**Background**

A machine builder assembles heavy units in a hall where they now move between stations by crane. It needs a 1 t transport AGV: a driverless deck carrier that takes one unit from station to station. The crane only sets the unit on at the start and lifts it off at the end.

**Goals**

- Carry 1,000 kg at a fixed height, and pass a proof load of 110 %.
- Accept the existing load base: two bearing strips, each 80 mm wide, 1,040 mm apart along the direction of travel. Its underside sits 1,030 to 1,080 mm above the floor. Each strip is located in two 16 mm holes, 500 mm apart.
- Travel at 40 m/min or more on the level, laden.
- Climb and hold on 10 % ramps up to 10 m long, laden.
- Follow the magnetic tape in the floor and stop within 10 mm.
- Move sideways into stations and turn on the spot.
- Run 6 hours between charges and recharge within 3 hours at the hall's stations, which give 50 A at up to 60 V.
- When power is lost, be movable by hand on the level with its load on.

**Constraints**

- At most 1,150 mm wide and 1,650 mm long; at most 650 kg empty.
- Indoor hall, 5 to 35 °C, dusty, with occasional splashes: electrical equipment to IP55.
- Protection of people to ISO 3691-4.
- 100 vehicles a year, at a works cost of about €25,000 each.
- The maker is a sheet-metal and machine-building shop. Tooling made only for this product may cost €10,000 in all. Final assembly has one bay with a hoist.

# The design

**What the ramp asks for**

At the limits of the brief the laden vehicle weighs 1,650 kg. On a 10 % ramp gravity pulls it back with 1.61 kN, and rolling resistance, taken as 1.5 %, adds 0.24 kN. The wheels must therefore push with 1.85 kN. This figure sizes the motors, the gearing and the grip of the tyres.

**Sideways travel settles the wheels**

Two fixed driven wheels with casters would be cheapest and would turn on the spot, but they can't run sideways. One steered drive with a fixed rear axle fails in the same way. I use two steered drive wheels on the centre line, 380 mm ahead of and behind the middle, and four swivel casters at the corners. The two drive units are identical, so the cost aim is served by one set of parts made 200 times a year.

The drive wheels can't be mounted rigidly. At the foot of a 10 % ramp the rear drive wheel is 130 mm from the caster behind it and 800 mm from the one in front, so it would hang 0.1 × 130 × 800 / 930 = 11 mm in the air. Each unit therefore slides vertically, 27 mm down and 15 mm up.

Four springs of 6.2 N/mm, compressed by 57 mm, press with 1.4 kN. With about 49 kg of moving parts each wheel carries 1.9 kN. The payload stays on the casters. Springs this soft would sink far out of the height band if they carried it.

**Grip and torque**

At a friction of 0.6 the two tyres pass 2 × 1.9 × 0.6 = 2.28 kN, 1.2 times what the ramp takes. More preload would add grip but take weight off the casters of an empty vehicle.

The wheel is 200 mm in diameter, so the ramp needs 93 N m at each. A 2.4 N m motor through a 40:1 wheel reducer gives 2.4 × 40 × 0.9 = 86 N m continuously and 200 N m at peak. The ramp is 8 % over the continuous rating, for 33 s at 0.3 m/s. At 3,000 rpm the wheel runs at 47 m/min. A spring-applied 5 N m brake holds 200 N m at the wheel, against 81 N m from the slope.

The motor is bought frameless and sits in a turned aluminium housing on the reducer. Wheel, reducer, brake and encoder are bought too.

**Guiding the sprung wheel**

Each carrier plate runs on four hardened 30 mm posts in triple-length ball bushings. The worst pull comes at the top of the travel, where the wheel carries 2.27 kN and the tyre can pull 1.36 kN at the floor, 309 mm below the middle of the bushings. Over four bushings with ball cages 118 mm apart that is 0.89 kN, plus 0.17 kN direct, against 2.75 kN static.

Four posts bind unless they are parallel. They stand in one steel base, whose seats are milled in one set-up. The bushings are screwed down only once they run on their posts.

**Steering**

Turning a standing tyre 60 mm wide takes about 0.6 × 2.27 kN × 20 mm = 27 N m. A 0.64 N m servo, a 40:1 reducer and an 18-tooth pinion on the slewing ring's 96 teeth give 213:1 and 109 N m. That asks 20 N m of a reducer rated for 44. The range is ±120°, and a lug meets a steel block at ±125°.

The fork under the ring is welded from laser-cut plate and machined afterwards. A casting would need patterns, which the tooling limit doesn't favour. The drive's three leads rise through the ring's 90 mm bore and twist in a free loop between two clamps.

**Carrying a tonne at 1,058 mm**

A body built up to this height would bury the electrics under the load. Instead the deck is at 610 mm, and two bolted portals carry the load, leaving 448 mm for hands. Their beams are 100 × 100 × 4 tube. With 5.4 kN of proof load in the middle of a 736 mm span, the stress is about 22 MPa.

The posts stand almost above the frame's end uprights, 25 mm off centre, so the load runs down through tube and not across the deck. The frame is S235 tube, 80 × 60 × 4. Aluminium would be lighter, but the mass limit allows steel and the cost aim prefers it.

If an uneven floor leaves the vehicle on two diagonal casters, each carries 5.5 kN at the estimated empty mass of 500 kg. Its rating is 5.9 kN. With the wheel trailing inward, the 15 mm caster pad takes 2.0 kN × 170 mm at its 70 mm wide section: about 130 MPa.

**Energy and heat**

At an assumed mean draw of 650 W, six hours take 3.9 kWh. The 51.2 V, 100 Ah lithium iron phosphate battery holds 5.1 kWh, or 6.3 hours at 80 % use. It weighs 42 kg and lies low between the drives. Lifting it out upward would mean removing the control box first, so its tray slides out sideways on acetal runners.

The drivers and controllers sit in one sealed aluminium box under the deck hatch. Fans would need openings, so the box cools through its walls and is coated black to radiate.

**Seeing people**

Each end has a safety laser scanner and a rubber bumper with a switch strip. Both scanners stand on ledges 100 mm high and look at 185 mm. On a plinth that houses its lead, the front one would look at 265 mm, over a person lying down, so its lead runs straight back through the wall. On the level, braking at 1 m/s² from full speed stops the vehicle in 0.31 m. A 0.6 m field leaves 0.37 s for scanner, controller and drivers to respond; to be tested. The flanks have no scanner, so sideways travel and spinning are held to 0.3 m/s, with lamps and speaker on, in marked zones. That alone doesn't stop the vehicle for someone standing there, so each flank must get a safety scanner too, which adds to the works cost. These two are still to be worked out. At four field inputs each, four scanners take 16 outputs, and the safety controller has 12; the network switch has no port left. They must also leave the door and the battery free, and let a station reach the charging contacts past a scanner that stands out 60 mm. There is a stop button at each corner and one on the control door.

**What 100 a year allows**

Frame and skins are sawn, laser-cut and bent, then welded and powder-coated together. Seats that must be true are milled after welding. The bumpers and their rails are cut from extruded profiles, whose dies are the main dedicated tooling.

**Assembly and service**

The body is welded, machined and painted first. Each drive unit is built on the bench and bolted in from below as a cassette, with one keyed plug for all its leads. For this the bay's hoist lifts the body onto trestles, by eye bolts in its deck pads. The open control box goes down through the hatch and is wired there. Battery, hatch and portals follow.

Two jack screws on each carrier, reached through the hatch, lift a braked wheel off the floor. The vehicle then rolls on its casters.

**Check against the brief**

- Payload and proof load: met by calculation on an even floor (22 MPa of 235 in the beams, 3.2 kN of 5.9 on each caster); the proof test is still to be done. The casters' two-wheel case holds only up to about 585 kg empty, so it needs the stronger casters named under moving by hand.
- Load base: met, at 1,058 mm, 1,040 mm apart, with 16 mm holes 500 mm apart. The beam's flat is 84 mm wide. The locating pins aren't drawn yet, nor is their play worked out.
- Speed: met, 47 m/min against 40.
- Ramp: missed where it can get wet. On a dry one the torque is enough for a short climb; to be tested laden. A wet ramp with friction below about 0.49 stops the vehicle, and below about 0.4 it can slide back. Every ramp that can get wet must therefore be gritted, so that it keeps the friction of 0.6 that the drives are worked out for; can the buyer provide that, and keep all ramps free of dust, which lowers it too? The vehicle must stay off such a ramp until its grip on these tyres has been measured wet. At the foot the ledge clears the ramp by only 30 − 0.1 × (660 − 420) = 6 mm, and at the crest the sills clear it by 7 mm, before the tyres compress. What that takes must be worked out before release, and whatever would touch raised, the skins and bumpers beside them included.
- Following the tape and stopping within 10 mm: to be tested. The steel tops of the ledges are only 97 − 82 = 15 mm above the guide sensors and may disturb their reading; if so, the ledges must be of non-magnetic stainless steel.
- Sideways travel and turning on the spot: the wheels allow both. The guide sensors can't follow a tape sideways, so finding a station that way is missed. It needs two more guide sensors, one set lengthwise at each flank. Floor, sill and side wall are closer to them there than the tops and noses of the ledges are at the ends, so whether they can read the tape must be tried first.
- Running time: not shown. 6.3 hours is only 5 % over the need, at the assumed draw and with a new battery; to be tested. Draw and ageing must be worked out, and a larger battery fitted if they ask for it. Charging takes 2 hours at 50 A plus the final taper; to be tested.
- Moving by hand: missed on an uneven floor. On an even one it takes about 240 N on the level, laden, so two people; to be tested. With the drives jacked up the casters carry everything, and on an uneven floor two of them would take 7.4 kN each, over their rating. It may only be pushed laden where the floor is even. Casters rated for 1.65 × 9.81 / 2 = 8.1 kN each must replace these, and the pads above them have to be worked out for that load. Whether such casters keep the present height and clear the end walls as they swivel is still to be checked.
- Size: met, 1,030 × 1,470 mm against 1,150 × 1,650 mm. Flank scanners that stand out about 60 mm, like those at the ends, make it about 1,000 + 2 × 60 = 1,120 mm wide, still within the limit.
- Mass: estimated at 500 kg, possibly up to 580 kg, against 650 kg. The parts still missing add to it; to be weighed.
- Hall temperature: the air in the box should run about 18 K above the hall, an estimate to be tested. At 35 °C that makes 53 °C; the modules' ratings must still be checked against it. 
- IP55: control box and traction motors are sealed for it, but battery, steering motors, sensors, lamps and door controls have no stated rating and must be bought to IP55 or covered; to be tested. The body is open below.
- ISO 3691-4: missed at the flanks, which have no scanner; the rest is to be assessed. At both ends the scanners look at 185 mm, low enough for a person lying down. The bumper's 30 mm of give is enough only from 0.2 m/s on the level. That stop takes 20 mm, which leaves 0.05 s for the response, still to be measured; on a ramp no scanner field may be muted.
- Works cost and tooling: not costed; both must be before release, against €25,000 and €10,000. The repeated drive cassette, the steel frame and the lack of casting patterns serve them.

The model that follows doesn't have the flank scanners, the flank guide sensors, the stronger casters or the load's locating pins yet. I won't release it until they are all in.

design.py (build123d, millimetres) builds the pieces and their assembly, and ends with product, the parts list, where each made piece names the folder of its shop programs. Its other words: bodies: what moves as one, the first standing still; joins: how the copies of a body hold; joints: a tree, each at 0 in the pose drawn; stops: copies that meet at the end of a range; couples: gears, screws, belts and cables; rolls: how it runs on the floor; springs: their two ends; cables: drawn only; order: each copy with the way it comes from, and how far; show: about six seconds of the product at work; along: threaded on before the wire is fixed; carries: the load of its use; yearly: how many are made in a year; spec: the ratings, loads, sizes and flows of such a product; drives: what moves each axis; tools: tool points with their payload. Part 1 of 4:

FILE: design.py
"""1 t transport AGV: a welded steel deck carrier on two sprung steer-drive units and four casters.

The nose points to -y and the control door is on +x. What stands at both ends is drawn for the front, and turned half round for the rear.
"""
import math

from build123d import *


# ---- Body
SKIN, THIN, PLATE, HEAVY = 3, 2, 6, 15  # sheet and plate thicknesses
HALF_W, HALF_L, CORNER = 500, 600, 65
INNER_W, INNER_L = HALF_W - SKIN, HALF_L - SKIN
SKIRT_Z, DECK_Z = 30, 610
ROOF_Z = DECK_Z - PLATE
RIM_Z, RIM_W, RIM_L, RIM_CORNER, RIM_RADIUS = 522, 515, 615, 62, 15
PAD_X, PAD_Y, PAD_T = 252, 335, 12
HATCH_W, HATCH_L, HATCH_GAP = 460, 960, 2
HATCH_SCREWS = [Pos(x, y) for x in (-212, 212) for y in (-462, -265, 265, 462)]
HATCH_LIFTS = [(0, -300), (0, 300)]  # M8, for two lifting knobs
LEDGE_Y, LEDGE_Z = 660, 100  # level with the rear ledge, so that the front scanner looks as low
NOTCH_Y, NOTCH_Z = 435, 182  # the cut-back rear corners
TAIL_X, TAIL_Z = 400, 100  # the rear ledge, low enough for its scanner to see someone lying down
HOOD_W, HOOD_OUT, HOOD_Z, HOOD_LIP = 76, 60, 221, 20
EYE = [(88, 308), (200, 322), (252, 378), (252, 402), (242, 417), (88, 397)]
EYE_X, EYE_Z, EYE_W, EYE_H, EYE_RECESS = 170, 363, 212, 150, 9
EYE_SCREWS = GridLocations(194, 132, 2, 2).local_locations
CAMERA_DEPTH, CAMERA_PITCH = 30, 45
STOP_Z, LAMP_Z, CUP_D, CUP_DEPTH, CUP_RIM = 433, 235, 66, 10, 4
PANEL_W, PANEL_TOP, PANEL_SCREW_X, PANEL_SCREW_IN = 86, 518, 34, 16
FRONT_PANEL_Z, REAR_PANEL_Z = 142, 186
BUTTON_HOLE = 22.3  # IEC 60947-5-1 mounting hole
PANEL_THREAD, PANEL_BODY, NUT_H = 14, 36, 5  # what a 22 mm unit has behind its panel
SCANNER_Y, SCANNER_W, SCANNER_D, SCANNER_H, SCANNER_HEAD = 630, 60, 54, 68, 30
GUARD_SCREWS = GridLocations(92, 26, 2, 2).local_locations
SCANNER_SCREWS = [(-14, 16), (-14, 58)]
PLUG_Y, PLUG_Z, LEAD_X, LEAD_Z = 8, 40, 74, 140
SIDE_SENSOR_AT, SIDE_SENSOR_PITCH = (462, -614), 48
BUMPER_Z, LEAD_FROM_END, LEAD_BORE, LEAD_DEPTH = 57, 20, 16, 58  # the switch strip's lead
BUMPER = [(0, 32), (64, 40), (75, 50), (73, 61), (14, 85), (0, 85)]  # out from its ledge, and height
BUMPER_HOLLOW = [(16, 41), (50, 45), (50, 63), (16, 76)]  # gives 30 of travel after the strip has switched
BUMPER_SCREWS = {HALF_W: (115, 290, 460), TAIL_X: (115, 240, 360)}  # by the bumper's half length
HAT = [(0, -11), (7, -11), (7, -18), (10, -18), (10, -8), (3, -8), (3, 8), (10, 8), (10, 18), (7, 18), (7, 11), (0, 11)]  # the bumper's rail
HAT_SLOT = [(-1, -11.3), (6.8, -11.3), (6.8, -18.3), (10.2, -18.3), (10.2, 18.3), (6.8, 18.3), (6.8, 11.3), (-1, 11.3)]  # its seat in the rubber
STRIP_OUT, STRIP_Z, STRIP_T, STRIP_W, STRIP_END = 60, 53, 6, 16, 31  # the switch strip in the bumper's nose
STRIP_CHAMBER = [(-3.2, -8.5), (6, -8.5), (10, -3), (3.2, -2), (3.2, 2), (10, 3), (6, 8.5), (-3.2, 8.5)]  # round the strip: its thin walls give first, and a rib presses the strip
GUIDE_L, GUIDE_PITCH, GUIDE_T, GUIDE_OFF = 180, 140, 15, 40  # the guide sensor, and its spacers

# ---- Control door, in y and z
HINGE_Y, HINGE_Z, HINGE_T, HINGE_L = -424, (206, 398), 5, 74
HINGE_SCREWS = GridLocations(28, 50, 2, 2).local_locations
DOOR_END, DOOR_Z, DOOR_TOP, DOOR_GAP = 200, 105, 478, 3
RECESS_Y, RECESS_Z, RECESS_W, RECESS_H, RECESS_DEPTH = -173, 314, 390, 185, 30
SCREEN_Y, SCREEN_CUT, SCREEN_GLASS, SCREEN_BACK = -250, (192, 138), (156, 98), 34  # 7 inch panel cut-out
SCREEN_SEAL = 2  # what is left of its 3 mm gasket
SCREEN_SCREWS = GridLocations(140, 90, 2, 2).local_locations
DOOR_STOP_AT, SELECTOR_AT = (-108, 356), (-44, 356)
BUTTONS_AT = [(-55, 296), (0, 296), (0, 252), (-55, 252), (-110, 252), (-110, 296)]
LOCK_AT, SOCKET_AT, PILOT_AT = (162, 280), (162, 228), (280, 376)
JAMB_Y, JAMB_W, JAMB_H, JAMB_L = (204, -462), 30, 15, 560  # behind lock and hinges
LOCK_L, LOCK_FLATS = 18, 20.1  # quarter-turn lock in a 22.3 x 20.1 cut-out
CAM_L, CAM_W, CAM_SHIM, CAM_RAMP, CAM_EDGE = 52, 20, 0.5, 15, 1.5  # the shim sets the cam's play behind the jamb
CLIP_Y, CLIP_Z, CLIP_OUT = -388, (160, 500), 8  # the door's cables are clipped to door and wall

# ---- Left side and rear wall
BAY_W, BAY_Z, BAY_TOP, COVER_LAP = 336, 101, 499, 20
COVER_SCREWS = [(y, z) for y in (-179, 179) for z in (110, 234, 362, 488)]
ISOLATOR_AT, CHARGER_AT = (-300, 385), (310, 410)
CHARGER_SCREWS = GridLocations(140, 70, 2, 2).local_locations
CHARGER_T, CHARGER_BOSS, CONTACT_PITCH, CONTACT_PILLAR_D, CONTACT_COLLAR = 10, (104, 66, 26), 36, 14, 2
CONTACT_SEAT, CONTACT_THREAD, SHOE_T, SHOE_L, SHOE_D = -9, 13, 2.5, 36, 10  # a cable shoe's seat behind the wall's face, and the shoe
CONTACTS = GridLocations(0, CONTACT_PITCH, 1, 2).local_locations
SPEAKER_SCREWS = GridLocations(76, 76, 2, 2).local_locations

# ---- Stand
POST_X, POST_Y, POST_W, BEAM, BEAM_TOP, STAND_WALL = 368, 520, 80, 100, 1058, 4
FOOT_Z = DECK_Z + PAD_T
FOOT_W, FOOT_L, FOOT_Y, FOOT_T = 170, 256, 472, 10
FOOT_SCREWS = [(POST_X + x, -FOOT_Y + y) for x in (-62, 62) for y in (-110, 110)]
FOOT_DOWEL, DOWEL_SEAT, DOWEL_SLIP = (POST_X, -400), 9.97, 10.3  # tight in the deck; the foot's play takes up a welded portal's span
BEAM_L, CAP_LAP = 2 * POST_X + POST_W, 48
LOAD_PIN_X, LOAD_PIN_D = 250, 16  # holes in the beams' tops, for the pins that locate the load

# ---- Frame
TUBE_W, TUBE_H, TUBE_WALL, VENT = 80, 60, 4, 6
MID_Y, END_Y = 200, 545
FLOOR_Z = SKIRT_Z + TUBE_H
BAY_Y = MID_Y - TUBE_H / 2
CASTER_X, CASTER_Y, CASTER_H, CASTER_WHEEL, CASTER_TRAIL, CASTER_PLATE = 340, 465, 190, 150, 45, 8
CASTER_SCREWS = GridLocations(105, 80, 2, 2).local_locations
CROSS_Z = CASTER_H + HEAVY
TOP_RAIL_Z = ROOF_Z - TUBE_H
ANGLE, ANGLE_WALL = 40, 5
TIE_Y, TIE_Z, TIE_W = 345, 555, 30
FACING = 1  # what is milled off a plate where it has to be flat

# ---- Steer-drive unit, about its steering axis
DRIVE_Y, AXLE_Z, STEER_RANGE, STEER_STOP, BUMP = 380, 100, 120, 125, 15
RAIL_X, RAIL_W, RAIL_L, RAIL_SCREW_Y, GUIDE_Y = 200, 56, 380, 155, 90
RAIL_SCREWS = GridLocations(2 * RAIL_X, 2 * RAIL_SCREW_Y, 2, 2).local_locations
BASE_TOP, BASE_WINDOW, BASE_BAR, BASE_SEAT_X = CASTER_H + FACING, 280, 25, RAIL_X + RAIL_W / 2 + 8
BASE_SEAT_Y, BASE_SEAT_W, BASE_SEAT_R = 165, 74, 11  # a rail's two seats, which end short of end wall and floor
BASE_DOWELS, BASE_DOWEL_SLIP = [(-RAIL_X, 178), (RAIL_X, 178)], 10.1
BASE_FACE_X, BASE_HOLDS = 160, GridLocations(240, BASE_WINDOW + BASE_BAR, 2, 2).local_locations  # the holes hold it on the mill
GUIDE_D, GUIDE_SEAT, GUIDE_SEAT_DEPTH, GUIDE_THREAD = 30, 30.04, 5, 28  # the shaft is ground as sold, so its seat takes the play
HEAD_Z, HEAD_D, RING_H, RING_STEP = 222, 220, 25, 3
RING_Z = HEAD_Z + HEAVY
CARRIER_Z = RING_Z + RING_H + RING_STEP
CARRIER_TOP = CARRIER_Z + HEAVY
CARRIER_W, CARRIER_L = 470, 250
RING_BORE, RING_PILOT, RING_RACE, RING_SPIGOT = 90, 100, 150, 160
RING_INNER_SCREWS = PolarLocations(62, 8, 22.5).local_locations
RING_OUTER_SCREWS = PolarLocations(93, 8, 22.5).local_locations
MODULE, RING_TEETH, PINION_TEETH, BACKLASH, STEER_RATIO = 2.5, 96, 18, 0.12, 40
PINION_X = MODULE * (RING_TEETH + PINION_TEETH) / 2
PINION_W, PINION_BORE, PINION_KEY, ENCODER_GEAR_W, ENCODER_SHAFT = 24, 16, 5, 12, 10
PINION_TOP, GEAR_D = RING_Z + RING_H, MODULE * (PINION_TEETH + 2)
PINION_KEYWAY = PINION_BORE / 2 + 2.3  # DIN 6885
ENCODER_HUB_D, ENCODER_HUB_L, ENCODER_GEAR_Z, SET_SCREW_Z, ENCODER_FLAT = 26, 10, CARRIER_TOP - 33, 15, 4.5
SHROUD_FROM, SHROUD_TO, SHROUD_W, SHROUD_H = 124, 172, 60, 38
SHROUD_SCREWS = [(140, -52), (140, 52)]
HEAD_LUG_R, BLOCK_ANGLE, BLOCK_T, BLOCK_TOE, BLOCK_FROM, BLOCK_TO, BLOCK_THREAD = 121, -45, 20, 112, 126, 166, 20  # the steering's end stop
BLOCK_SCREWS = [(136, 0), (156, 0)]
DUCT_W, DUCT_Z, DUCT_FROM, DUCT_TO, DUCT_SCREWS = 58, 205, -8, 60, [(14, -54), (14, 54)]
CLAMP_W, CLAMP_L, CLAMP_H, CLAMP_Z, CLAMP_SCREWS = 44, 18, 16, 294, [(-17, 0), (17, 0)]
LEADS = [(9, -6), (4, 4), (4, 10)]  # motor, brake and encoder: diameter, and place in the clamps
SERVO_PILOT, SERVO_SCREWS = 50, PolarLocations(35, 4, 45).local_locations  # 60 mm servo flange
GEARBOX_H, SERVO_H = 88, 96
ENCODER_PILOT, ENCODER_SCREWS = 36, PolarLocations(24, 3, 180).local_locations  # 58 mm clamping flange
SERVO_SINK, ENCODER_SINK = 5.5, 4.5
BUSH_D, BUSH_L, BUSH_BELOW, BUSH_CAGE, BUSH_FLOAT = 52, 182, 61, 64, 0.3  # triple-length ball bushing; it is screwed down once it runs on its post
BUSH_Z, BUSH_FLANGE, BUSH_FLANGE_D, BUSH_FLATS, BUSH_SINK = CARRIER_TOP - FACING, 10, 82, 64, 6.1
BUSH_SCREWS = PolarLocations(33.5, 4, 45).local_locations
DROOP, GUIDE_TOP = BUSH_Z - BUSH_BELOW - BASE_TOP, BUSH_Z - BUSH_BELOW + BUSH_L + BUMP
SPRING_OD, SPRING_WIRE, SPRING_COILS, SPRING_FITTED, SPRING_FREE = 68, 6, 9, 168, 225
SPRING_Z = BUSH_Z + BUSH_FLANGE
SEAT_Z = SPRING_Z + SPRING_FITTED
SEAT_SPIGOT, SEAT_TOP, STUD_L, STUD_IN = 8, SEAT_Z + PLATE, 120, 24
# Run down onto the base through the hatch, two jack screws lift the braked wheel off the floor, and a dead vehicle can be pushed.
JACKS, JACK_L, JACK_TIP = [(-190, 0), (190, 0)], 120, BASE_TOP + DROOP + 1

# ---- Traction drive, along the axle from the middle of the wheel
WHEEL_D, WHEEL_W, CORE_D, WEB_AT, WHEEL_PILOT, WHEEL_RATIO = 200, 60, 170, -18, 40, 40
WHEEL_SCREWS = PolarLocations(31, 6).local_locations
LEG_AT, LEG_T, LEG_R, REDUCER_D, FLANGE_D, FLANGE_T = 36, 20, 74, 104, 142, 10
FLANGE_SCREWS = PolarLocations(63, 6, 15).local_locations
GUSSET_Y, GUSSET_W, GUSSET_H, GUSSET_T = 60, 30, 60, 8
MOTOR_AT = LEG_AT + LEG_T + FLANGE_T
MOTOR_D, MOTOR_PILOT, STATOR_D, ROTOR_BORE = 110, 70, 94, 30
FRONT_BEARING_AT, STACK_AT, STACK_L, REAR_BEARING_AT = 69, 88, 26, 131
SHIELD_AT, COVER_AT, BRAKE_AT, ENCODER_AT, COVER_END = 134, 142, 144, 166, 183
MOTOR_SCREWS = PolarLocations(51, 4, 45).local_locations
BRAKE_SCREWS = PolarLocations(36, 3, 90).local_locations
PULSE_SCREWS = PolarLocations(23, 2, 90).local_locations
POWER_GLAND_AT, GLAND_FACE, GLAND_FLAT, MOTOR_THREAD, TWIN_PITCH = 120, 53.5, 26, 14, 4.4
SHAFT_AT, SUN_SEAT, HUB_SEAT, PULSE_SEAT = 38, 14, 12, 8
SUN_KEY, HUB_KEY = (50, 5, 18), (154, 4, 14)  # DIN 6885 A: middle, width, length

# ---- Battery and control box
BATTERY = (560, 260, 230)
RUNNER_Y, RUNNER_SCREW_X, TRAY_X, TRAY_END, TRAY_SCREW_X = 100, (-250, 250), -470, 290, -450
TRAY_Z = FLOOR_Z + 2 * PLATE
RUNNER_W, RUNNER_X, RAMP_L, RAMP_H = 40, 1 - INNER_W, 20, 4
TRAY_HALF, TRAY_H, TRAY_PLAY, TRAY_HOLE, TRAY_TRAVEL = 163, 46, 0.5, 8, 400
TRAY_GUIDE_L, TRAY_LIP, LIP_Z, TRAY_STOP_X, TRAY_STOP_Y = 600, 28, TRAY_Z + TRAY_H + SKIN, -440, 150
TRAY_GUIDE_X, HOME_STOP = TRAY_GUIDE_L / 2 - INNER_W, (20, 80, 20)
BATTERY_SCREW_X, BATTERY_SCREW_Z = 200, 22
READER_Y, READER_LEAD_X, GROMMET_HOLE = 60, 310, 14
READER_SCREWS = GridLocations(0, 92, 1, 2).local_locations
BOX_W, BOX_L, BOX_Z, LID_LAP, PILLAR_H = 400, 470, 365, 6, 150  # it passes through the hatch, and is wired and serviced there
BOX_SCREWS = GridLocations(364, 290, 2, 2).local_locations
PILLARS = GridLocations(368, 219, 2, 3).local_locations
ENTRY_Y, ENTRY_Z, DATA_Y, DATA_Z, ENTRY_SLOT, ENTRY_PITCH = 160, 400, -50, 485, (92, 22), 14
ENTRY_AT = [(-ENTRY_Y, ENTRY_Z), (ENTRY_Y, ENTRY_Z), (DATA_Y, DATA_Z)]  # in both side walls
COUPLER_X, COUPLER_Z, COUPLER_W, COUPLER_D, COUPLER_CUT = -85, 480, 94, 43, (86, 35)  # heavy-duty connector, size 16 B
COUPLER_FLANGE, COUPLER_H, COUPLER_HOOD, COUPLER_INSERT = 4, 29, 60, 12
COUPLER_SCREWS = GridLocations(103, 32, 2, 2).local_locations
FUSE_Y, RETURN_Y, CHARGE_Y, POWER_Z, READER_Z = -66, (-18, 18), 66, 400, 410
POWER_GLAND_Y = (FUSE_Y, *RETURN_Y, CHARGE_Y)
MOUNT_Z = BOX_Z + THIN + PLATE
LID_Z = MOUNT_Z + PILLAR_H
GASKET_T, GASKET_LEFT, LID_WASHER = 6, 4, 0.8
BOX_H = LID_Z - GASKET_LEFT - BOX_Z
LUG, LUG_T = 10, 3
SIGNS = [(1, -1), (-1, -1), (-1, 1), (1, 1)]  # front right, front left, rear left, rear right
DEVICES = {  # length, depth, height, and the middle of each copy
    "Traction driver": (136, 44, 76, [(-50, -185), (50, 185)]),
    "Steering driver": (136, 40, 76, [(-50, -130), (50, 130)]),
    "Terminal block": (100, 36, 40, [(152 * x, ENTRY_Y * y) for x, y in SIGNS]),
    "Fuse": (50, 34, 48, [(-140, FUSE_Y)]),
    "Contactor": (50, 54, 52, [(-65, FUSE_Y), (-140, CHARGE_Y)]),
    "Busbar": (50, 54, 40, [(-140, 0)]),
    "Precharge relay": (50, 34, 36, [(-65, -12)]),
    "Brake chopper": (100, 36, 50, [(110, 78)]),
    "Converter": (90, 70, 36, [(-85, 160)]),
    "Controller": (100, 74, 42, [(85, -160)]),
    "Safety controller": (112, 76, 90, [(-30, 55)]),
    "Network switch": (45, 76, 90, [(7, DATA_Y)]),
    "Radio": (76, 36, 56, [(110, -78)]),
}
LENGTHWISE = ("Terminal block", "Converter", "Controller")  # these lie along y
BOARD_X, BOARD_W, BOARD_L, BOARD_T, BOARD_LIFT, BOARD_CORNER, BOARD_HOLE = 110, 130, 110, 1.6, 10, 3, 3.2
BOARD_PLUGS = {"supply": (-56, 36), "controller": (-56, 0), "tag reader": (56, 24), "front": (26, -46), "rear": (30, 46), "contactor": (-30, 46)}
BOARD_SCREWS = GridLocations(120, 100, 2, 2).local_locations

LEAD_IN, WASHER_T = 0.5, 2
UP = (Align.CENTER, Align.CENTER, Align.MIN)
DOWN = (Align.CENTER, Align.CENTER, Align.MAX)
PITCH = {3: 0.5, 4: 0.7, 5: 0.8, 6: 1, 8: 1.25, 10: 1.5, 12: 1.75}
CLEAR = {3: 3.4, 4: 4.5, 5: 5.5, 6: 6.6, 8: 9, 10: 11, 12: 13.5}
NUT_HOLE, NUT_FLATS, NUT_T = {4: 6, 5: 7}, {4: 9, 5: 10}, {4: 3.5, 5: 4}  # DIN 929 weld nuts, wherever a screw goes into a 3 mm skin
HEX_NUT = {3: (5.5, 2.4), 4: (7, 3.2), 8: (13, 6.8), 12: (18, 10.8)}  # ISO 4032: across flats, and height
TRAY_WASHER = 1.6


# ---------------------------------------------------------------- Sketches and features that many pieces share
def beside(path, by):
    """The polyline that runs `by` to the left of path."""
    points = [Vector(p) for p in path]
    normals = [(b - a).normalized().rotate(Axis.Z, 90) for a, b in zip(points, points[1:])]
    pairs = zip([normals[0], *normals], [*normals, normals[-1]])
    return [p + (m + n) * (by / (1 + m.dot(n))) for p, (m, n) in zip(points, pairs)]


def folded(path, thickness, plane=Plane.XY, radius=None):
    """Section of a bent sheet that lies to the left of path; the inside radius is one thickness unless given."""
    near, far, radius = [Vector(p) for p in path], beside(path, thickness), radius or thickness
    with BuildSketch(plane) as section:
        Polygon(*near, *far[::-1], align=None)
        for k in range(1, len(path) - 1):
            turns_left = (near[k] - near[k - 1]).cross(near[k + 1] - near[k]).Z > 0
            for corner, outer in ((near[k], turns_left), (far[k], not turns_left)):
                fillet(section.vertices().sort_by_distance(corner)[0], radius + thickness * outer)
    return section.sketch


def outline(points, plane=Plane.XY, radius=0, grow=0):
    """A polygon with round corners, grown all round if asked."""
    with BuildSketch(plane) as shape:
        Polygon(*points, align=None)
        if radius:
            fillet(shape.vertices(), radius)
        if grow:
            offset(amount=grow)
    return shape.sketch


def contour(start, *steps, bore=False, edge=0.5):
    """A turned outline as (diameter, z), from steps of (diameter, z at which it ends), with every sharp edge chamfered."""
    way, points = (2 if bore else -2), []
    for k, (d, end) in enumerate(steps):
        sharp = [not 0 <= n < len(steps) or (steps[n][0] - d) * way > 4 * edge for n in (k - 1, k + 1)]
        points += [(d + way * edge, start), (d, start + edge)] if sharp[0] else [(d, start)]
        points += [(d, end - edge), (d + way * edge, end)] if sharp[1] else [(d, end)]
        start = end
    return points


def turned(outside, inside=None):
    """Half section of a round piece about z."""
    inside = inside or [(0, outside[0][1]), (0, outside[-1][1])]
    return outline([(d / 2, z) for d, z in [*outside, *inside[::-1]]], Plane.XZ)


def sector(radius, start, end, z):
    points = [Vector(radius, 0).rotate(Axis.Z, a) for a in (start, (start + end) / 2, end)]
    with BuildSketch(level(z)) as shape:
        with BuildLine():
            Polyline(points[0], (0, 0), points[2])
            ThreePointArc(*points)
        make_face()
    return shape.sketch


def gear(teeth, plane):
    """Involute spur gear of 20 degrees, with a tooth on +x."""
    pitch = MODULE * teeth / 2
    base, root, tip = pitch * math.cos(math.radians(20)), pitch - 1.25 * MODULE, pitch + MODULE
    involute = lambda r: math.sqrt((r / base) ** 2 - 1) - math.acos(base / r) if r > base else 0
    half = lambda r: (math.pi * MODULE / 2 - BACKLASH) / (2 * pitch) + involute(pitch) - involute(r)
    at = lambda r, angle: (r * math.cos(angle), r * math.sin(angle))
    low, step = max(base, root), 2 * math.pi / teeth
    radii = [low + (tip - low) * k / 4 for k in range(5)]
    with BuildSketch(plane) as wheel:
        with BuildLine() as rim:
            with BuildLine(mode=Mode.PRIVATE) as tooth:
                for side in (-1, 1):
                    Spline([at(r, side * half(r)) for r in radii])
                    if low > root:
                        Line(at(root, side * half(low)), at(low, side * half(low)))
                ThreePointArc(at(tip, -half(tip)), at(tip, 0), at(tip, half(tip)))
                ThreePointArc(at(root, half(low)), at(root, step / 2), at(root, step - half(low)))
            add([e.rotate(Axis.Z, 360 * k / teeth) for k in range(teeth) for e in tooth.edges()])
        add(Face(Wire(rim.edges())))
    return wheel.sketch


def holes(plane, places, d, depth=None):
    """Cuts holes of diameter d into the piece in hand, from plane against its normal; without a depth, through a sheet or plate."""
    with Locations(plane), Locations(*places):
        Cylinder(d / 2, depth or 2 * HEAVY, align=DOWN, mode=Mode.SUBTRACT)


def countersinks(plane, places, d):
    """Holes for ISO 10642 screws."""
    with Locations(plane), Locations(*places):
        CounterSinkHole(CLEAR[d] / 2, 1.12 * d, 2 * HEAVY, 90)


def level(z):
    return Plane.XY.offset(z)


def under(z):
    """A face at height z that looks down."""
    return Plane((0, 0, z), x_dir=(1, 0, 0), z_dir=(0, 0, -1))


def face(origin, normal):
    """An upright face that looks along normal: its x runs to the right as seen from outside, its y up."""
    return Plane(origin, x_dir=Vector(0, 0, 1).cross(Vector(normal)), z_dir=normal)


def about(middle, pattern):
    return [Pos(*middle) * place for place in pattern]


CHAMFERS = [face((x * (HALF_W - CORNER / 2), y * (HALF_L - CORNER / 2), 0), (x, y, 0)) for x, y in SIGNS]
FRONT, RIGHT, LEFT = face((0, -HALF_L, 0), (0, -1, 0)), face((HALF_W, 0, 0), (1, 0, 0)), face((-HALF_W, 0, 0), (-1, 0, 0))
NOSE = face((0, -LEDGE_Y, 0), (0, -1, 0))
WALL_Y = HALF_L - CORNER - SKIN * math.sin(math.radians(45))  # where the side walls meet the chamfers
GUIDES = GridLocations(2 * RAIL_X, 2 * GUIDE_Y, 2, 2).local_locations
ALL_FOOT_SCREWS = [(sx * x, -sy * y) for sx, sy in SIGNS for x, y in FOOT_SCREWS]
SIDE_SENSOR = Pos(*SIDE_SENSOR_AT, LEDGE_Z) * Rot(0, 0, 45)
SIDE_SENSOR_SCREWS = GridLocations(SIDE_SENSOR_PITCH, 0, 2, 1).local_locations


def panel_screws(bottom):
    return [(x, z) for x in (-PANEL_SCREW_X, PANEL_SCREW_X) for z in (bottom + PANEL_SCREW_IN, PANEL_TOP - PANEL_SCREW_IN)]


def bumper_screws(half):
    return [(side * x, BUMPER_Z) for x in BUMPER_SCREWS[half] for side in (-1, 1)]


def bumper_lead(half):
    return LEAD_FROM_END - half, BUMPER_Z


def device_places(name):
    return [Pos(*middle) * Rot(0, 0, 90 * (name in LENGTHWISE)) for middle in DEVICES[name][3]]


def lug_holes(name):
    return GridLocations(DEVICES[name][0] + LUG, 0, 2, 1).local_locations


# ---------------------------------------------------------------- Frame
def tube(width, height, length, wall=TUBE_WALL, vent=True):
    """Rectangular hollow section along z, with a vent for welding in its +y face."""
    with BuildPart() as part:
        with BuildSketch():
            RectangleRounded(width, height, 2 * wall)
            RectangleRounded(width - 2 * wall, height - 2 * wall, wall, mode=Mode.SUBTRACT)
        extrude(amount=length / 2, both=True)
        if vent:
            holes(face((0, height / 2, 0), (0, 1, 0)), [(0, 0)], VENT, wall + 1)
    return part.part


def make_top_rail():
    return tube(TUBE_W, TUBE_H, 2 * INNER_L)


def make_sill():
    return tube(TUBE_W, TUBE_H, 2 * MID_Y + 2 * TUBE_H, vent=False)


def make_mid_upright():
    return tube(TUBE_W, TUBE_H, TOP_RAIL_Z - FLOOR_Z)


def make_end_upright():
    return tube(TUBE_W, TUBE_H, TOP_RAIL_Z - CROSS_Z)


def make_cross_tube():
    return tube(TUBE_W, TUBE_H, 2 * POST_X - TUBE_W)


def caster_pad(side):
    """Carries a caster, and under its two tongues one rail of a drive base. The tongues are faced and drilled on the welded frame."""
    inner, upright, outer = RAIL_X - RAIL_W / 2, POST_X - TUBE_W / 2, POST_X + TUBE_W / 2 + 12
    near, far, bay = DRIVE_Y - CARRIER_L / 2 - 8, DRIVE_Y + CARRIER_L / 2 + 8, CARRIER_W / 2 + 15
    corners = [(inner, BAY_Y + 10), (upright, BAY_Y + 10), (upright, BAY_Y + TUBE_H), (outer, BAY_Y + TUBE_H), (outer, INNER_L), (inner, INNER_L), (inner, far), (bay, far), (bay, near), (inner, near)]
    with BuildPart() as part:
        extrude(outline([(x, -y) for x, y in corners], radius=8), HEAVY, dir=(0, 0, 1))
        with BuildSketch(), Locations(((bay + outer) / 2, -320)):
            RectangleRounded(100, 150, 25)
        extrude(amount=HEAVY, mode=Mode.SUBTRACT)
        with BuildSketch(), Locations((0, -DRIVE_Y)), GridLocations(0, 2 * BASE_SEAT_Y, 1, 2):
            RectangleRounded(2 * BASE_SEAT_X, BASE_SEAT_W, BASE_SEAT_R)
        extrude(amount=FACING, mode=Mode.SUBTRACT)
        holes(level(HEAVY), about((CASTER_X, -CASTER_Y), CASTER_SCREWS), 10)
        holes(level(HEAVY), [(RAIL_X, y - DRIVE_Y) for y in (-RAIL_SCREW_Y, RAIL_SCREW_Y)], 10)
        holes(level(HEAVY), [(RAIL_X, BASE_DOWELS[1][1] - DRIVE_Y)], BASE_DOWEL_SLIP)
        if side < 0:
            mirror(about=Plane.YZ, mode=Mode.REPLACE)
    return part.part


def make_caster_pad():
    return caster_pad(1)


def make_mirrored_caster_pad():
    return caster_pad(-1)


def make_floor():
    with BuildPart() as part:
        with BuildSketch():
            Rectangle(2 * INNER_W, 2 * BAY_Y)
            with GridLocations(340, 0, 2, 1):  # under the battery's tray, between its runners
                RectangleRounded(220, 140, 20, mode=Mode.SUBTRACT)
        extrude(amount=PLATE)
        holes(level(PLATE), [(x, y) for x in RUNNER_SCREW_X for y in (-RUNNER_Y, RUNNER_Y)], 5)
        holes(level(PLATE), [(TRAY_SCREW_X, y) for y in (-RUNNER_Y, RUNNER_Y)], 6)
        holes(level(PLATE), about((0, READER_Y), READER_SCREWS), 4)
        holes(level(PLATE), [(READER_LEAD_X, READER_Y)], GROMMET_HOLE)
    return part.part


def make_box_rail():
    """Angle 40 x 40 x 5 along x, heel at the origin; the leg along +z carries the control box."""
    with BuildPart() as part:
        extrude(outline([(0, 0), (ANGLE, 0), (ANGLE, ANGLE_WALL), (ANGLE_WALL, ANGLE_WALL), (ANGLE_WALL, ANGLE), (0, ANGLE)], Plane.YZ), POST_X + TUBE_W / 2 - 10, both=True)
        holes(Plane.XZ, [Pos(0, BAY_Y) * p for p in BOX_SCREWS if p.position.Y < 0], 6, ANGLE_WALL)
    return part.part


def make_tie_bar():
    """Spans the top rails, and carries the clamp at which a drive's twisting leads end."""
    with BuildPart() as part:
        Box(2 * POST_X - TUBE_W, TIE_W, PLATE, align=UP)
        holes(level(PLATE), [(COUPLER_X + x, y) for x, y in CLAMP_SCREWS], 3)
    return part.part


# ---------------------------------------------------------------- Deck
RIM_FRONT = [(-RIM_W, RIM_CORNER - RIM_L), (RIM_CORNER - RIM_W, -RIM_L), (RIM_W - RIM_CORNER, -RIM_L), (RIM_W, RIM_CORNER - RIM_L)]
RIM_REAR = [(-x, -y) for x, y in RIM_FRONT]
RIM_SEAMS = [(-RIM_W, -480), (380, RIM_L)]  # where the two strips of the band are butt welded


def rim(*path):
    with BuildPart() as part:
        extrude(folded(path, SKIN, level(RIM_Z), RIM_RADIUS), DECK_Z - RIM_Z)
    return part.part


def make_long_rim():
    return rim(RIM_SEAMS[0], *RIM_FRONT, *RIM_REAR[:2], RIM_SEAMS[1])


def make_short_rim():
    return rim(RIM_SEAMS[1], *RIM_REAR[2:], RIM_SEAMS[0])


def make_deck():
    front = beside([RIM_REAR[-1], *RIM_FRONT, RIM_REAR[0]], SKIN)[1:-1]
    with BuildPart() as part:
        extrude(outline([*front, *(-p for p in front)], radius=RIM_RADIUS), PLATE)
        with BuildSketch():
            RectangleRounded(HATCH_W, HATCH_L, 12)
        extrude(amount=PLATE, mode=Mode.SUBTRACT)
        holes(level(PLATE), ALL_FOOT_SCREWS, 16)  # room for the tips of the stand's screws
    return part.part


def make_hatch_seat():
    with BuildPart() as part:
        with BuildSketch():
            RectangleRounded(HATCH_W + 40, HATCH_L + 40, 20)
            RectangleRounded(HATCH_W - 28, HATCH_L - 28, 30, mode=Mode.SUBTRACT)
            with Locations(*HATCH_SCREWS):
                Circle(12)
        extrude(amount=PLATE)
        holes(level(PLATE), HATCH_SCREWS, 6)
    return part.part


def make_hatch():
    with BuildPart() as part:
        with BuildSketch():
            RectangleRounded(HATCH_W - 2 * HATCH_GAP, HATCH_L - 2 * HATCH_GAP, 10)
        extrude(amount=PLATE)
        countersinks(level(PLATE), HATCH_SCREWS, 6)
        holes(level(PLATE), HATCH_LIFTS, 8)
    return part.part


def make_deck_pad():
    """Its threads hold the stand, and take M12 eye bolts when the vehicle is hoisted."""
    with BuildPart() as part:
        with BuildSketch() as plan:
            Polygon((PAD_X, -PAD_Y), (PAD_X, -RIM_L), *RIM_FRONT[2:], (RIM_W, -PAD_Y), align=None)
            fillet([v for v in plan.vertices() if (v.X > PAD_X + 1) == (v.Y < -PAD_Y - 1)], RIM_RADIUS + SKIN)
        extrude(amount=PAD_T / 2, both=True)
        holes(level(PAD_T / 2), FOOT_SCREWS, 12)
        holes(level(PAD_T / 2), [FOOT_DOWEL], DOWEL_SEAT)
    return part.part


# ---------------------------------------------------------------- Walls
END_WALL = [(-HALF_W, CORNER - HALF_L), (CORNER - HALF_W, -HALF_L), (HALF_W - CORNER, -HALF_L), (HALF_W, CORNER - HALF_L)]


def chamfer_holes(bottom):
    """What a corner panel needs in both chamfers of an end wall."""
    for chamfer_face in CHAMFERS[:2]:
        holes(chamfer_face, [(0, STOP_Z)], CUP_D + 4, SKIN)
        holes(chamfer_face, [(0, LAMP_Z)], 40, SKIN)
        holes(chamfer_face, panel_screws(bottom), NUT_HOLE[4], SKIN)


def bumper_holes(plane, half):
    """The two middle screws pass through into the guide sensor's plate; the others have weld nuts."""
    holes(plane, bumper_screws(half)[:2], CLEAR[5], SKIN)
    holes(plane, bumper_screws(half)[2:], NUT_HOLE[5], SKIN)
    holes(plane, [bumper_lead(half)], GROMMET_HOLE, SKIN)


def make_front_wall():
    with BuildPart() as part:
        extrude(folded(END_WALL, SKIN, level(LEDGE_Z)), ROOF_Z - LEDGE_Z)
        for side in (-1, 1):
            extrude(outline([(side * x, z) for x, z in EYE], FRONT, 6, EYE_RECESS), -SKIN, mode=Mode.SUBTRACT)
        chamfer_holes(FRONT_PANEL_Z)
        holes(FRONT, [(LEAD_X, LEAD_Z)], GROMMET_HOLE)
    return part.part


def make_rear_wall():
    with BuildPart() as part:
        extrude(folded(END_WALL, SKIN, level(NOTCH_Z)), ROOF_Z - NOTCH_Z)
        chamfer_holes(REAR_PANEL_Z)
        holes(FRONT, [(EYE_X, EYE_Z)], BUTTON_HOLE)
        holes(FRONT, about((-EYE_X, EYE_Z), SPEAKER_SCREWS), CLEAR[4])
        holes(FRONT, about((-EYE_X, EYE_Z), [Pos(), *PolarLocations(14, 6).local_locations, *PolarLocations(27, 12).local_locations]), 7)
    return part.part


def make_rear_skirt():
    """Open behind the rear ledge, where the guide sensor stands."""
    corner = INNER_W - math.tan(math.radians(20)) * (HALF_L - NOTCH_Y + 3)
    with BuildPart() as part:
        extrude(folded([(-INNER_W, 3 - NOTCH_Y), (-corner, -HALF_L), (corner, -HALF_L), (INNER_W, 3 - NOTCH_Y)], SKIN, level(SKIRT_Z)), NOTCH_Z - SKIRT_Z)
        with BuildSketch(FRONT):
            RectangleRounded(2 * TAIL_X - 40, 2 * (TAIL_Z - 2 * SKIN), 10)
        extrude(amount=-SKIN, mode=Mode.SUBTRACT)
        holes(FRONT, [(LEAD_X, TAIL_Z + PLUG_Z)], GROMMET_HOLE)
    return part.part


def side_wall_outline(plane):
    with BuildSketch(plane) as side:
        Polygon((-LEDGE_Y, SKIRT_Z), (NOTCH_Y, SKIRT_Z), (NOTCH_Y, NOTCH_Z), (WALL_Y, NOTCH_Z), (WALL_Y, ROOF_Z), (-WALL_Y, ROOF_Z), (-WALL_Y, LEDGE_Z), (-LEDGE_Y, LEDGE_Z), align=None)
        fillet(side.vertices().sort_by_distance((-LEDGE_Y, LEDGE_Z))[0], 2 * SKIN)
        fillet(side.vertices().sort_by_distance((NOTCH_Y, SKIRT_Z))[0], 10)
    return side.sketch


def door_outline(gap):
    front, rear, bottom, top = HINGE_Y + DOOR_GAP / 2 - gap, DOOR_END + gap, DOOR_Z - gap, DOOR_TOP + gap
    return outline([(front, bottom), (rear, bottom), (rear, top), (front, top)], RIGHT, 3 + gap)


def hinge_screws(side):
    return [Pos(HINGE_Y, z) * p for z in HINGE_Z for p in HINGE_SCREWS if p.position.X * side > 0]


def make_right_wall():
    with BuildPart() as part:
        extrude(side_wall_outline(RIGHT), -SKIN)
        extrude(door_outline(DOOR_GAP), -SKIN, mode=Mode.SUBTRACT)
        holes(RIGHT, hinge_screws(-1), NUT_HOLE[5])
        holes(RIGHT, [PILOT_AT], 8.2)
    return part.part


def make_left_wall():
    inside = Plane.YZ.offset(-INNER_W)
    with BuildPart() as part:
        extrude(side_wall_outline(inside), -SKIN)
        with BuildSketch(inside), Locations((0, (BAY_Z + BAY_TOP) / 2)):
            RectangleRounded(BAY_W, BAY_TOP - BAY_Z, 6)
        extrude(amount=-SKIN, mode=Mode.SUBTRACT)
        holes(inside, [*COVER_SCREWS, *about(CHARGER_AT, CHARGER_SCREWS)], NUT_HOLE[5])
        holes(inside, [ISOLATOR_AT], CUP_D + 0.3)
        with BuildSketch(inside), Locations(CHARGER_AT):
            RectangleRounded(CHARGER_BOSS[0] + 2, CHARGER_BOSS[1] + 2, 5)
        extrude(amount=-SKIN, mode=Mode.SUBTRACT)
    return part.part


def make_ledge():
    lap = SKIN + 5  # reaches under the front wall
    behind = beside(END_WALL, lap)
    with BuildPart() as part:
        extrude(folded([(-WALL_Y, LEDGE_Z), (-LEDGE_Y, LEDGE_Z), (-LEDGE_Y, SKIRT_Z)], SKIN, Plane.YZ), INNER_W, both=True)
        extrude(outline([*behind, (behind[-1].X, 0), (behind[0].X, 0)], level(LEDGE_Z)), -SKIN, mode=Mode.SUBTRACT)
        bumper_holes(NOSE, HALF_W)
        holes(Plane(SIDE_SENSOR), SIDE_SENSOR_SCREWS, NUT_HOLE[4], SKIN)
        holes(Plane(SIDE_SENSOR), [(0, 0)], 8, SKIN)
        holes(level(LEDGE_Z), about((0, -SCANNER_Y), GUARD_SCREWS), NUT_HOLE[4], SKIN)
    return part.part


def canopy(half, out, top, low):
    """Stands out from an end wall, with its nose and both cheeks folded down."""
    nose, knee = -HALF_L - out, 2 * SKIN
    with BuildPart() as part:
        extrude(folded([(-HALF_L, top), (nose, top), (nose, low)], SKIN, Plane.YZ), half - knee, both=True)
        extrude(folded([(half, low), (half, top), (-half, top), (-half, low)], SKIN, FRONT), out - knee)
        with Locations((0, nose + SKIN / 2, low)):
            Box(2 * half - knee - 0.4, SKIN, top - low - knee - SKIN, align=UP)
    return part.part


def make_rear_ledge():
    """Carries the rear scanner, and holds the bumper as far ahead of it as at the front."""
    with BuildPart() as part:
        add(canopy(TAIL_X, LEDGE_Y - HALF_L, TAIL_Z, SKIRT_Z))
        bumper_holes(NOSE, TAIL_X)
        holes(level(TAIL_Z), about((0, -SCANNER_Y), GUARD_SCREWS), NUT_HOLE[4], SKIN)
    return part.part


def make_hood():
    """Its folded cheeks bear a kick or a foot."""
    return canopy(HOOD_W / 2, HOOD_OUT, HOOD_Z, HOOD_Z - HOOD_LIP)


def make_eye_frame():
    """Stands behind the front wall and gives the eye its stepped edge."""
    with BuildPart() as part:
        with BuildSketch():
            RectangleRounded(EYE_W, EYE_H, 6)
        extrude(amount=PLATE / 2, both=True)
        extrude(outline([(x - EYE_X, z - EYE_Z) for x, z in EYE], radius=6), PLATE, both=True, mode=Mode.SUBTRACT)
        holes(level(PLATE / 2), EYE_SCREWS, 4)
    return part.part


def make_eye_pane():
    with BuildPart() as part:
        with BuildSketch():
            RectangleRounded(EYE_W, EYE_H, 6)
        extrude(amount=SKIN)
        holes(level(SKIN), EYE_SCREWS, CLEAR[5])  # the pane grows with heat
    return part.part


def make_camera_carrier():
    """A hat section whose feet clamp the pane."""
    foot, crown = EYE_W / 2, 80
    with BuildPart() as part:
        extrude(folded([(-foot, 0), (-crown, 0), (-crown, CAMERA_DEPTH), (crown, CAMERA_DEPTH), (crown, 0), (foot, 0)], THIN, Plane.XZ), EYE_H / 2, both=True)
        holes(level(THIN), EYE_SCREWS, CLEAR[4])
        holes(level(CAMERA_DEPTH + THIN), GridLocations(CAMERA_PITCH, 0, 2, 1).local_locations, CLEAR[3])
    return part.part


def corner_panel(bottom):
    with BuildPart() as part:
        with BuildSketch(), Locations((0, (bottom + PANEL_TOP) / 2)):
            RectangleRounded(PANEL_W, PANEL_TOP - bottom, 3)
        extrude(amount=THIN)
        holes(level(THIN), [(0, STOP_Z)], CUP_D + 0.3)
        holes(level(THIN), [(0, LAMP_Z)], BUTTON_HOLE)
        holes(level(THIN), panel_screws(bottom), CLEAR[4])
    return part.part


def make_front_corner_panel():
    return corner_panel(FRONT_PANEL_Z)


def make_rear_corner_panel():
    return corner_panel(REAR_PANEL_Z)


CUP_OUTSIDE = contour(-CUP_DEPTH - SKIN, (CUP_D, 0), (CUP_D + 6, CUP_RIM))
CUP_INSIDE = contour(-CUP_DEPTH - SKIN, (BUTTON_HOLE, -CUP_DEPTH), (CUP_D - 4, CUP_RIM), bore=True)


def make_stop_cup():
    """Sinks a corner stop or the isolator behind the line of the deck's rim; a stop's whole head stands above it, so that fingers can twist it free."""
    with BuildPart() as part:
        revolve(turned(CUP_OUTSIDE, CUP_INSIDE))
    return part.part


def make_scanner_guard():
    side, front, knee = SCANNER_W / 2 + THIN, -SCANNER_D / 2 - THIN - 1, 2 * THIN
    with BuildPart() as part:
        extrude(folded([(-side, SCANNER_D / 2 - 1), (-side, front), (side, front), (side, SCANNER_D / 2 - 1)], THIN, level(knee)), SCANNER_H + THIN - knee)
        foot = extrude(folded([(side - THIN, knee + 5), (side - THIN, 0), (side + 22, 0)], THIN, Plane.XZ), 21, both=True)
        mirror(foot, Plane.YZ)
        with BuildSketch(face((0, front, 0), (0, -1, 0))), Locations((0, 37)):
            RectangleRounded(42, 50, 5)
        extrude(amount=-THIN, mode=Mode.SUBTRACT)
        holes(level(THIN), GUARD_SCREWS, CLEAR[4])
        holes(Plane.YZ.offset(side), SCANNER_SCREWS, CLEAR[3], 2 * side)
        holes(Plane.YZ.offset(side), [(PLUG_Y, PLUG_Z)], 18, THIN)
    return part.part


def make_battery_cover():
    with BuildPart() as part:
        with BuildSketch(), Locations((0, (BAY_Z + BAY_TOP) / 2)):
            RectangleRounded(BAY_W + 2 * COVER_LAP + 4, BAY_TOP - BAY_Z + 2 * COVER_LAP, 8)
        extrude(amount=THIN)
        holes(level(THIN), COVER_SCREWS, CLEAR[5])
    return part.part


# ---------------------------------------------------------------- Control door
def make_door():
    with BuildPart() as part:
        extrude(door_outline(0), -SKIN)
        with BuildSketch(RIGHT), Locations((RECESS_Y, RECESS_Z)):
            RectangleRounded(RECESS_W, RECESS_H, 2)
        extrude(amount=-SKIN, mode=Mode.SUBTRACT)
        holes(RIGHT, hinge_screws(1), NUT_HOLE[5])
        holes(RIGHT, [SOCKET_AT], BUTTON_HOLE)
        with BuildSketch(RIGHT), Locations(LOCK_AT):
            Circle(BUTTON_HOLE / 2)
            Rectangle(LOCK_FLATS, 2 * BUTTON_HOLE, mode=Mode.INTERSECT)
        extrude(amount=-SKIN, mode=Mode.SUBTRACT)
    return part.part


def pan(width, length, height):
    """A tray of thin sheet with four sides, by its outside sizes; the sides meet at their inner edges."""
    knee, gap = 2 * THIN, 0.2
    with BuildPart() as part:
        for across, along, plane in ((width, length, Plane.XZ), (length, width, Plane.YZ)):
            extrude(folded([(-across / 2, height), (-across / 2, 0), (across / 2, 0), (across / 2, height)], THIN, plane), along / 2 - knee, both=True)
            with BuildSketch(plane), Locations((0, (height + knee + THIN) / 2)), GridLocations(across - THIN, 0, 2, 1):
                Rectangle(THIN, height - knee - THIN)
            extrude(amount=along / 2 - THIN - gap, both=True)
    return part.part


def make_control_panel():
    """The recess behind the door's window; its inner floor is at z = THIN."""
    with BuildPart() as part:
        add(pan(RECESS_W + 2 * THIN, RECESS_H + 2 * THIN, RECESS_DEPTH - SKIN + THIN))
        with Locations((SCREEN_Y - RECESS_Y, 0)):
            Box(*SCREEN_CUT, 2 * THIN, mode=Mode.SUBTRACT)
        holes(level(THIN), [(y - RECESS_Y, z - RECESS_Z) for y, z in (DOOR_STOP_AT, SELECTOR_AT, *BUTTONS_AT)], BUTTON_HOLE)
    return part.part


def make_screen_clamp():
    """Its two legs bear on the back of the control panel."""
    half, depth = SCREEN_CUT[1] / 2 + 8, SCREEN_BACK - SCREEN_SEAL - THIN
    with BuildPart() as part:
        extrude(folded([(-half, depth), (-half, -THIN), (half, -THIN), (half, depth)], THIN, Plane.YZ), 10, both=True)
        holes(Plane.XY, [(0, p.position.Y) for p in SCREEN_SCREWS[:2]], CLEAR[4])
    return part.part


def make_jamb():
    """One stiffens the wall at the hinges. The door shuts against the other, and the lock's cam turns behind it."""
    return tube(JAMB_W, JAMB_H, JAMB_L, THIN, vent=False)


def make_lock_cam():
    with BuildPart() as part:
        with BuildSketch():
            with Locations(((CAM_L - CAM_W) / 2, 0)):
                SlotOverall(CAM_L, CAM_W)
            Rectangle(8.2, 8.2, mode=Mode.SUBTRACT)
        extrude(amount=-SKIN)
        run = CAM_EDGE / math.tan(math.radians(CAM_RAMP))  # the leading edge draws the door shut
        extrude(outline([(-CAM_W / 2, -CAM_EDGE), (run - CAM_W / 2, 0), (-CAM_W / 2, 0)], Plane.YZ), CAM_L, both=True, mode=Mode.SUBTRACT)
    return part.part


# ---------------------------------------------------------------- Bumpers, on a face whose y is the height
def bumper_outline():
    with BuildSketch(Plane.ZY) as section:
        Polygon(*BUMPER, align=None)
        fillet([v for v in section.vertices() if v.X > 0], 10)
    return section.sketch


def bumper(half):
    """The switch strip is pushed in from the end at which its lead turns off through the cross hole."""
    length = half - SKIN
    with BuildPart() as part:
        extrude(bumper_outline(), length, both=True)
        extrude(outline(BUMPER_HOLLOW, Plane.ZY, 3), length, both=True, mode=Mode.SUBTRACT)
        extrude(outline([(out, BUMPER_Z + z) for out, z in HAT_SLOT], Plane.ZY), length, both=True, mode=Mode.SUBTRACT)
        extrude(outline([(STRIP_OUT + out, STRIP_Z + z) for out, z in STRIP_CHAMBER], Plane.ZY, 0.5), length, both=True, mode=Mode.SUBTRACT)
        holes(level(LEAD_DEPTH), [bumper_lead(half)], LEAD_BORE, LEAD_DEPTH)
        with Locations((*bumper_lead(half), LEAD_DEPTH)):  # the drill's point
            Cone(LEAD_BORE / 2, 0, 0.3 * LEAD_BORE, align=UP, mode=Mode.SUBTRACT)
    return part.part


def make_front_bumper():
    return bumper(HALF_W)


def make_rear_bumper():
    return bumper(TAIL_X)


def make_bumper_cap():
    with BuildPart() as part:
        extrude(bumper_outline(), SKIN / 2, both=True)
    return part.part


def bumper_rail(half):
    with BuildPart() as part:
        extrude(outline([(out, BUMPER_Z + z) for out, z in HAT], Plane.ZY, 0.5), half - SKIN, both=True)
        holes(level(SKIN), bumper_screws(half), CLEAR[5])
        holes(level(SKIN), [bumper_lead(half)], GROMMET_HOLE)
    return part.part


def make_front_bumper_rail():
    return bumper_rail(HALF_W)


def make_rear_bumper_rail():
    return bumper_rail(TAIL_X)


def make_switch_strip(half):
    """Its lead leaves the moulded end toward -x, beside a finger that butts on the bumper's cap."""
    with BuildPart() as part:
        Box(2 * (half - SKIN), STRIP_W, STRIP_T)
        with Locations((SKIN - half, -2)):
            Box(STRIP_END, STRIP_W, STRIP_T, align=(Align.MIN, Align.MIN, Align.CENTER), mode=Mode.SUBTRACT)
    return part.part

def make_guide_plate():
    """With its brass spacers it holds the magnetic guide sensor 46 from the steel of the ledge's nose."""
    with BuildPart() as part:
        with BuildSketch():
            RectangleRounded(260, 50, 5)
        extrude(amount=PLATE)
        holes(level(PLATE), [(x, 0) for x, _ in bumper_screws(HALF_W)[:2]], 5)
        holes(level(PLATE), GridLocations(GUIDE_PITCH, 0, 2, 1).local_locations, 4)
    return part.part


# ---------------------------------------------------------------- Stand
def make_foot():
    with BuildPart() as part:
        with BuildSketch(), Locations((POST_X, -FOOT_Y)):
            RectangleRounded(FOOT_W, FOOT_L, 5)
        extrude(amount=FOOT_T / 2, both=True)
        holes(level(FOOT_T / 2), FOOT_SCREWS, CLEAR[12])
        holes(level(FOOT_T / 2), [FOOT_DOWEL], DOWEL_SLIP)
        holes(level(FOOT_T / 2), [(POST_X, -POST_Y)], 16)  # vents the post
    return part.part


def make_post():
    return tube(POST_W, BEAM, BEAM_TOP - BEAM - FOOT_Z - FOOT_T, STAND_WALL, vent=False)


def make_beam():
    with BuildPart() as part:
        add(tube(BEAM, BEAM, BEAM_L, STAND_WALL))
        holes(face((0, -BEAM / 2, 0), (0, -1, 0)), [(0, -LOAD_PIN_X), (0, LOAD_PIN_X)], LOAD_PIN_D, STAND_WALL + 1)
    return part.part


def make_beam_cap():
    """A shoe that wraps the beam's end, which is at x = 0."""
    end, side = 2 * STAND_WALL, BEAM / 2 + STAND_WALL
    with BuildPart() as part:
        extrude(folded([(end - CAP_LAP, -side), (end, -side), (end, side), (end - CAP_LAP, side)], STAND_WALL), -BEAM - 4)
    return part.part


# ---------------------------------------------------------------- Suspension
GUIDE_OUTSIDE = contour(BASE_TOP - GUIDE_SEAT_DEPTH, (GUIDE_D, GUIDE_TOP), edge=1)
SEAT_OUTSIDE = contour(SEAT_Z - SEAT_SPIGOT, (SPRING_OD - 2 * SPRING_WIRE - 2, SEAT_Z), (SPRING_OD + 2, SEAT_TOP))
SEAT_INSIDE = contour(SEAT_Z - SEAT_SPIGOT, (CLEAR[12], SEAT_TOP), bore=True)


def make_drive_base():
    """One frame, whose two rails are faced in the set-up that cuts the seats, so that all four posts stand parallel."""
    with BuildPart() as part:
        with BuildSketch(level(FACING)) as plan:
            Rectangle(2 * RAIL_X, BASE_WINDOW + 2 * BASE_BAR)
            with GridLocations(2 * RAIL_X, 0, 2, 1):
                Rectangle(RAIL_W, RAIL_L)
            Rectangle(2 * RAIL_X - RAIL_W, BASE_WINDOW, mode=Mode.SUBTRACT)
            fillet(plan.vertices(), 8)
        extrude(amount=-HEAVY - FACING)
        with GridLocations(2 * BASE_FACE_X + 2 * RAIL_W, 0, 2, 1):
            Box(2 * RAIL_W, RAIL_L, FACING, align=UP, mode=Mode.SUBTRACT)
        holes(level(FACING), BASE_HOLDS, CLEAR[8])
        holes(Plane.XY, RAIL_SCREWS, CLEAR[10])
        holes(Plane.XY, BASE_DOWELS, DOWEL_SEAT)
        with Locations(*GUIDES):
            CounterBoreHole(CLEAR[12] / 2, GUIDE_SEAT / 2, GUIDE_SEAT_DEPTH)
            Cone(GUIDE_SEAT / 2, GUIDE_SEAT / 2 + LEAD_IN, LEAD_IN, align=DOWN, mode=Mode.SUBTRACT)
    return part.part


def make_guide_post():
    with BuildPart() as part:
        revolve(turned(GUIDE_OUTSIDE))
        for end in (level(GUIDE_TOP), under(GUIDE_OUTSIDE[0][1])):
            holes(end, [(0, 0)], 12, GUIDE_THREAD)
            holes(end, [(0, 0)], 10.2, GUIDE_THREAD + 6)
    return part.part


def make_ball_bushing():
    """A sealed and greased ball cage in each end; the two take the wheel's pull as a couple."""
    top, bore = BUSH_L - BUSH_BELOW, GUIDE_D + 0.06
    with BuildPart() as part:
        with BuildSketch():
            Circle(BUSH_FLANGE_D / 2)
            Rectangle(BUSH_FLATS, BUSH_FLATS, mode=Mode.INTERSECT)
            Circle(BUSH_D / 2 - 2, mode=Mode.SUBTRACT)
        extrude(amount=BUSH_FLANGE)
        revolve(turned(contour(-BUSH_BELOW, (BUSH_D, top)), contour(-BUSH_BELOW, (bore, BUSH_CAGE - BUSH_BELOW), (GUIDE_D + 8, top - BUSH_CAGE), (bore, top), bore=True)))
        with Locations(level(BUSH_FLANGE)), Locations(*BUSH_SCREWS):
            CounterBoreHole(CLEAR[6] / 2, 5.5, BUSH_SINK, BUSH_FLANGE)
    return part.part


def make_bump_washer():
    """Ends the bushing's way up."""
    with BuildPart() as part:
        Cylinder(BUSH_D / 2, PLATE, align=UP)
        Hole(CLEAR[12] / 2)
    return part.part


def make_spring():
    with BuildPart() as part:
        Cylinder(SPRING_OD / 2, SPRING_FITTED, align=UP)
        Hole(SPRING_OD / 2 - SPRING_WIRE)
    return part.part


def make_spring_seat():
    """Two nuts on the post's stud set it, and with it the wheel's load."""
    with BuildPart() as part:
        revolve(turned(SEAT_OUTSIDE, SEAT_INSIDE))
    return part.part


CARRIER_BORES = [(0, 0, RING_PILOT), (PINION_X, 0, SERVO_PILOT), (-PINION_X, 0, ENCODER_PILOT)]
BLOCK = Rot(0, 0, BLOCK_ANGLE)


def make_carrier():
    with BuildPart() as part:
        with BuildSketch():
            RectangleRounded(CARRIER_W, CARRIER_L, 8)
        extrude(amount=HEAVY)
        for x, y, d in CARRIER_BORES:
            with Locations(under(0)), Locations((x, -y)):
                CounterSinkHole(d / 2, d / 2 + LEAD_IN, HEAVY, 90)
        holes(level(HEAVY), GUIDES, BUSH_FLANGE_D + 2, FACING)
        holes(level(HEAVY), GUIDES, BUSH_D + BUSH_FLOAT)
        holes(level(HEAVY), [guide * screw for guide in GUIDES for screw in BUSH_SCREWS], 6)
        holes(level(HEAVY), JACKS, 12)
        holes(level(HEAVY), [*RING_INNER_SCREWS, *(BLOCK * Pos(*p) for p in BLOCK_SCREWS)], CLEAR[8])
        holes(level(HEAVY), [(side * x, y) for side in (-1, 1) for x, y in SHROUD_SCREWS], 4)
        with Locations(under(0)):
            with Locations(*about((PINION_X, 0), SERVO_SCREWS)):
                CounterBoreHole(CLEAR[5] / 2, 5, SERVO_SINK)
            with Locations(*about((-PINION_X, 0), ENCODER_SCREWS)):
                CounterBoreHole(CLEAR[4] / 2, 4, ENCODER_SINK)
    return part.part


# ---------------------------------------------------------------- Steering
def make_fork_head():
    """Its top is faced after welding. The lug on its rim meets the stop block at STEER_STOP, either way."""
    flanks = (BLOCK_ANGLE + STEER_STOP, BLOCK_ANGLE + 360 - STEER_STOP)
    with BuildPart() as part:
        with BuildSketch():
            add(sector(HEAD_LUG_R, *flanks, 0))
            for angle in flanks:
                Rectangle(2 * HEAD_D, BLOCK_T, rotation=angle, mode=Mode.SUBTRACT)
            Circle(HEAD_D / 2)
        extrude(amount=HEAVY)
        holes(level(HEAVY), [(0, 0)], RING_BORE)
        holes(level(HEAVY), [(0, 0)], RING_SPIGOT, RING_STEP + 0.5)
        holes(level(HEAVY), RING_OUTER_SCREWS, CLEAR[8])
        holes(level(HEAVY), DUCT_SCREWS, 4)
    return part.part


def make_stop_block():
    """Hangs under the carrier; its toe reaches in below the slewing ring's teeth."""
    toe = RING_Z - 2
    with BuildPart() as part:
        with BuildSketch(Plane.XZ) as side:
            Polygon((BLOCK_TOE, HEAD_Z), (BLOCK_TO, HEAD_Z), (BLOCK_TO, CARRIER_Z), (BLOCK_FROM, CARRIER_Z), (BLOCK_FROM, toe), (BLOCK_TOE, toe), align=None)
            fillet(side.vertices().sort_by_distance((BLOCK_FROM, toe))[0], 2)
        extrude(amount=BLOCK_T / 2, both=True)
        holes(level(CARRIER_Z), BLOCK_SCREWS, 8, BLOCK_THREAD)
        holes(level(CARRIER_Z), BLOCK_SCREWS, 6.8, BLOCK_THREAD + 4)
    return part.part
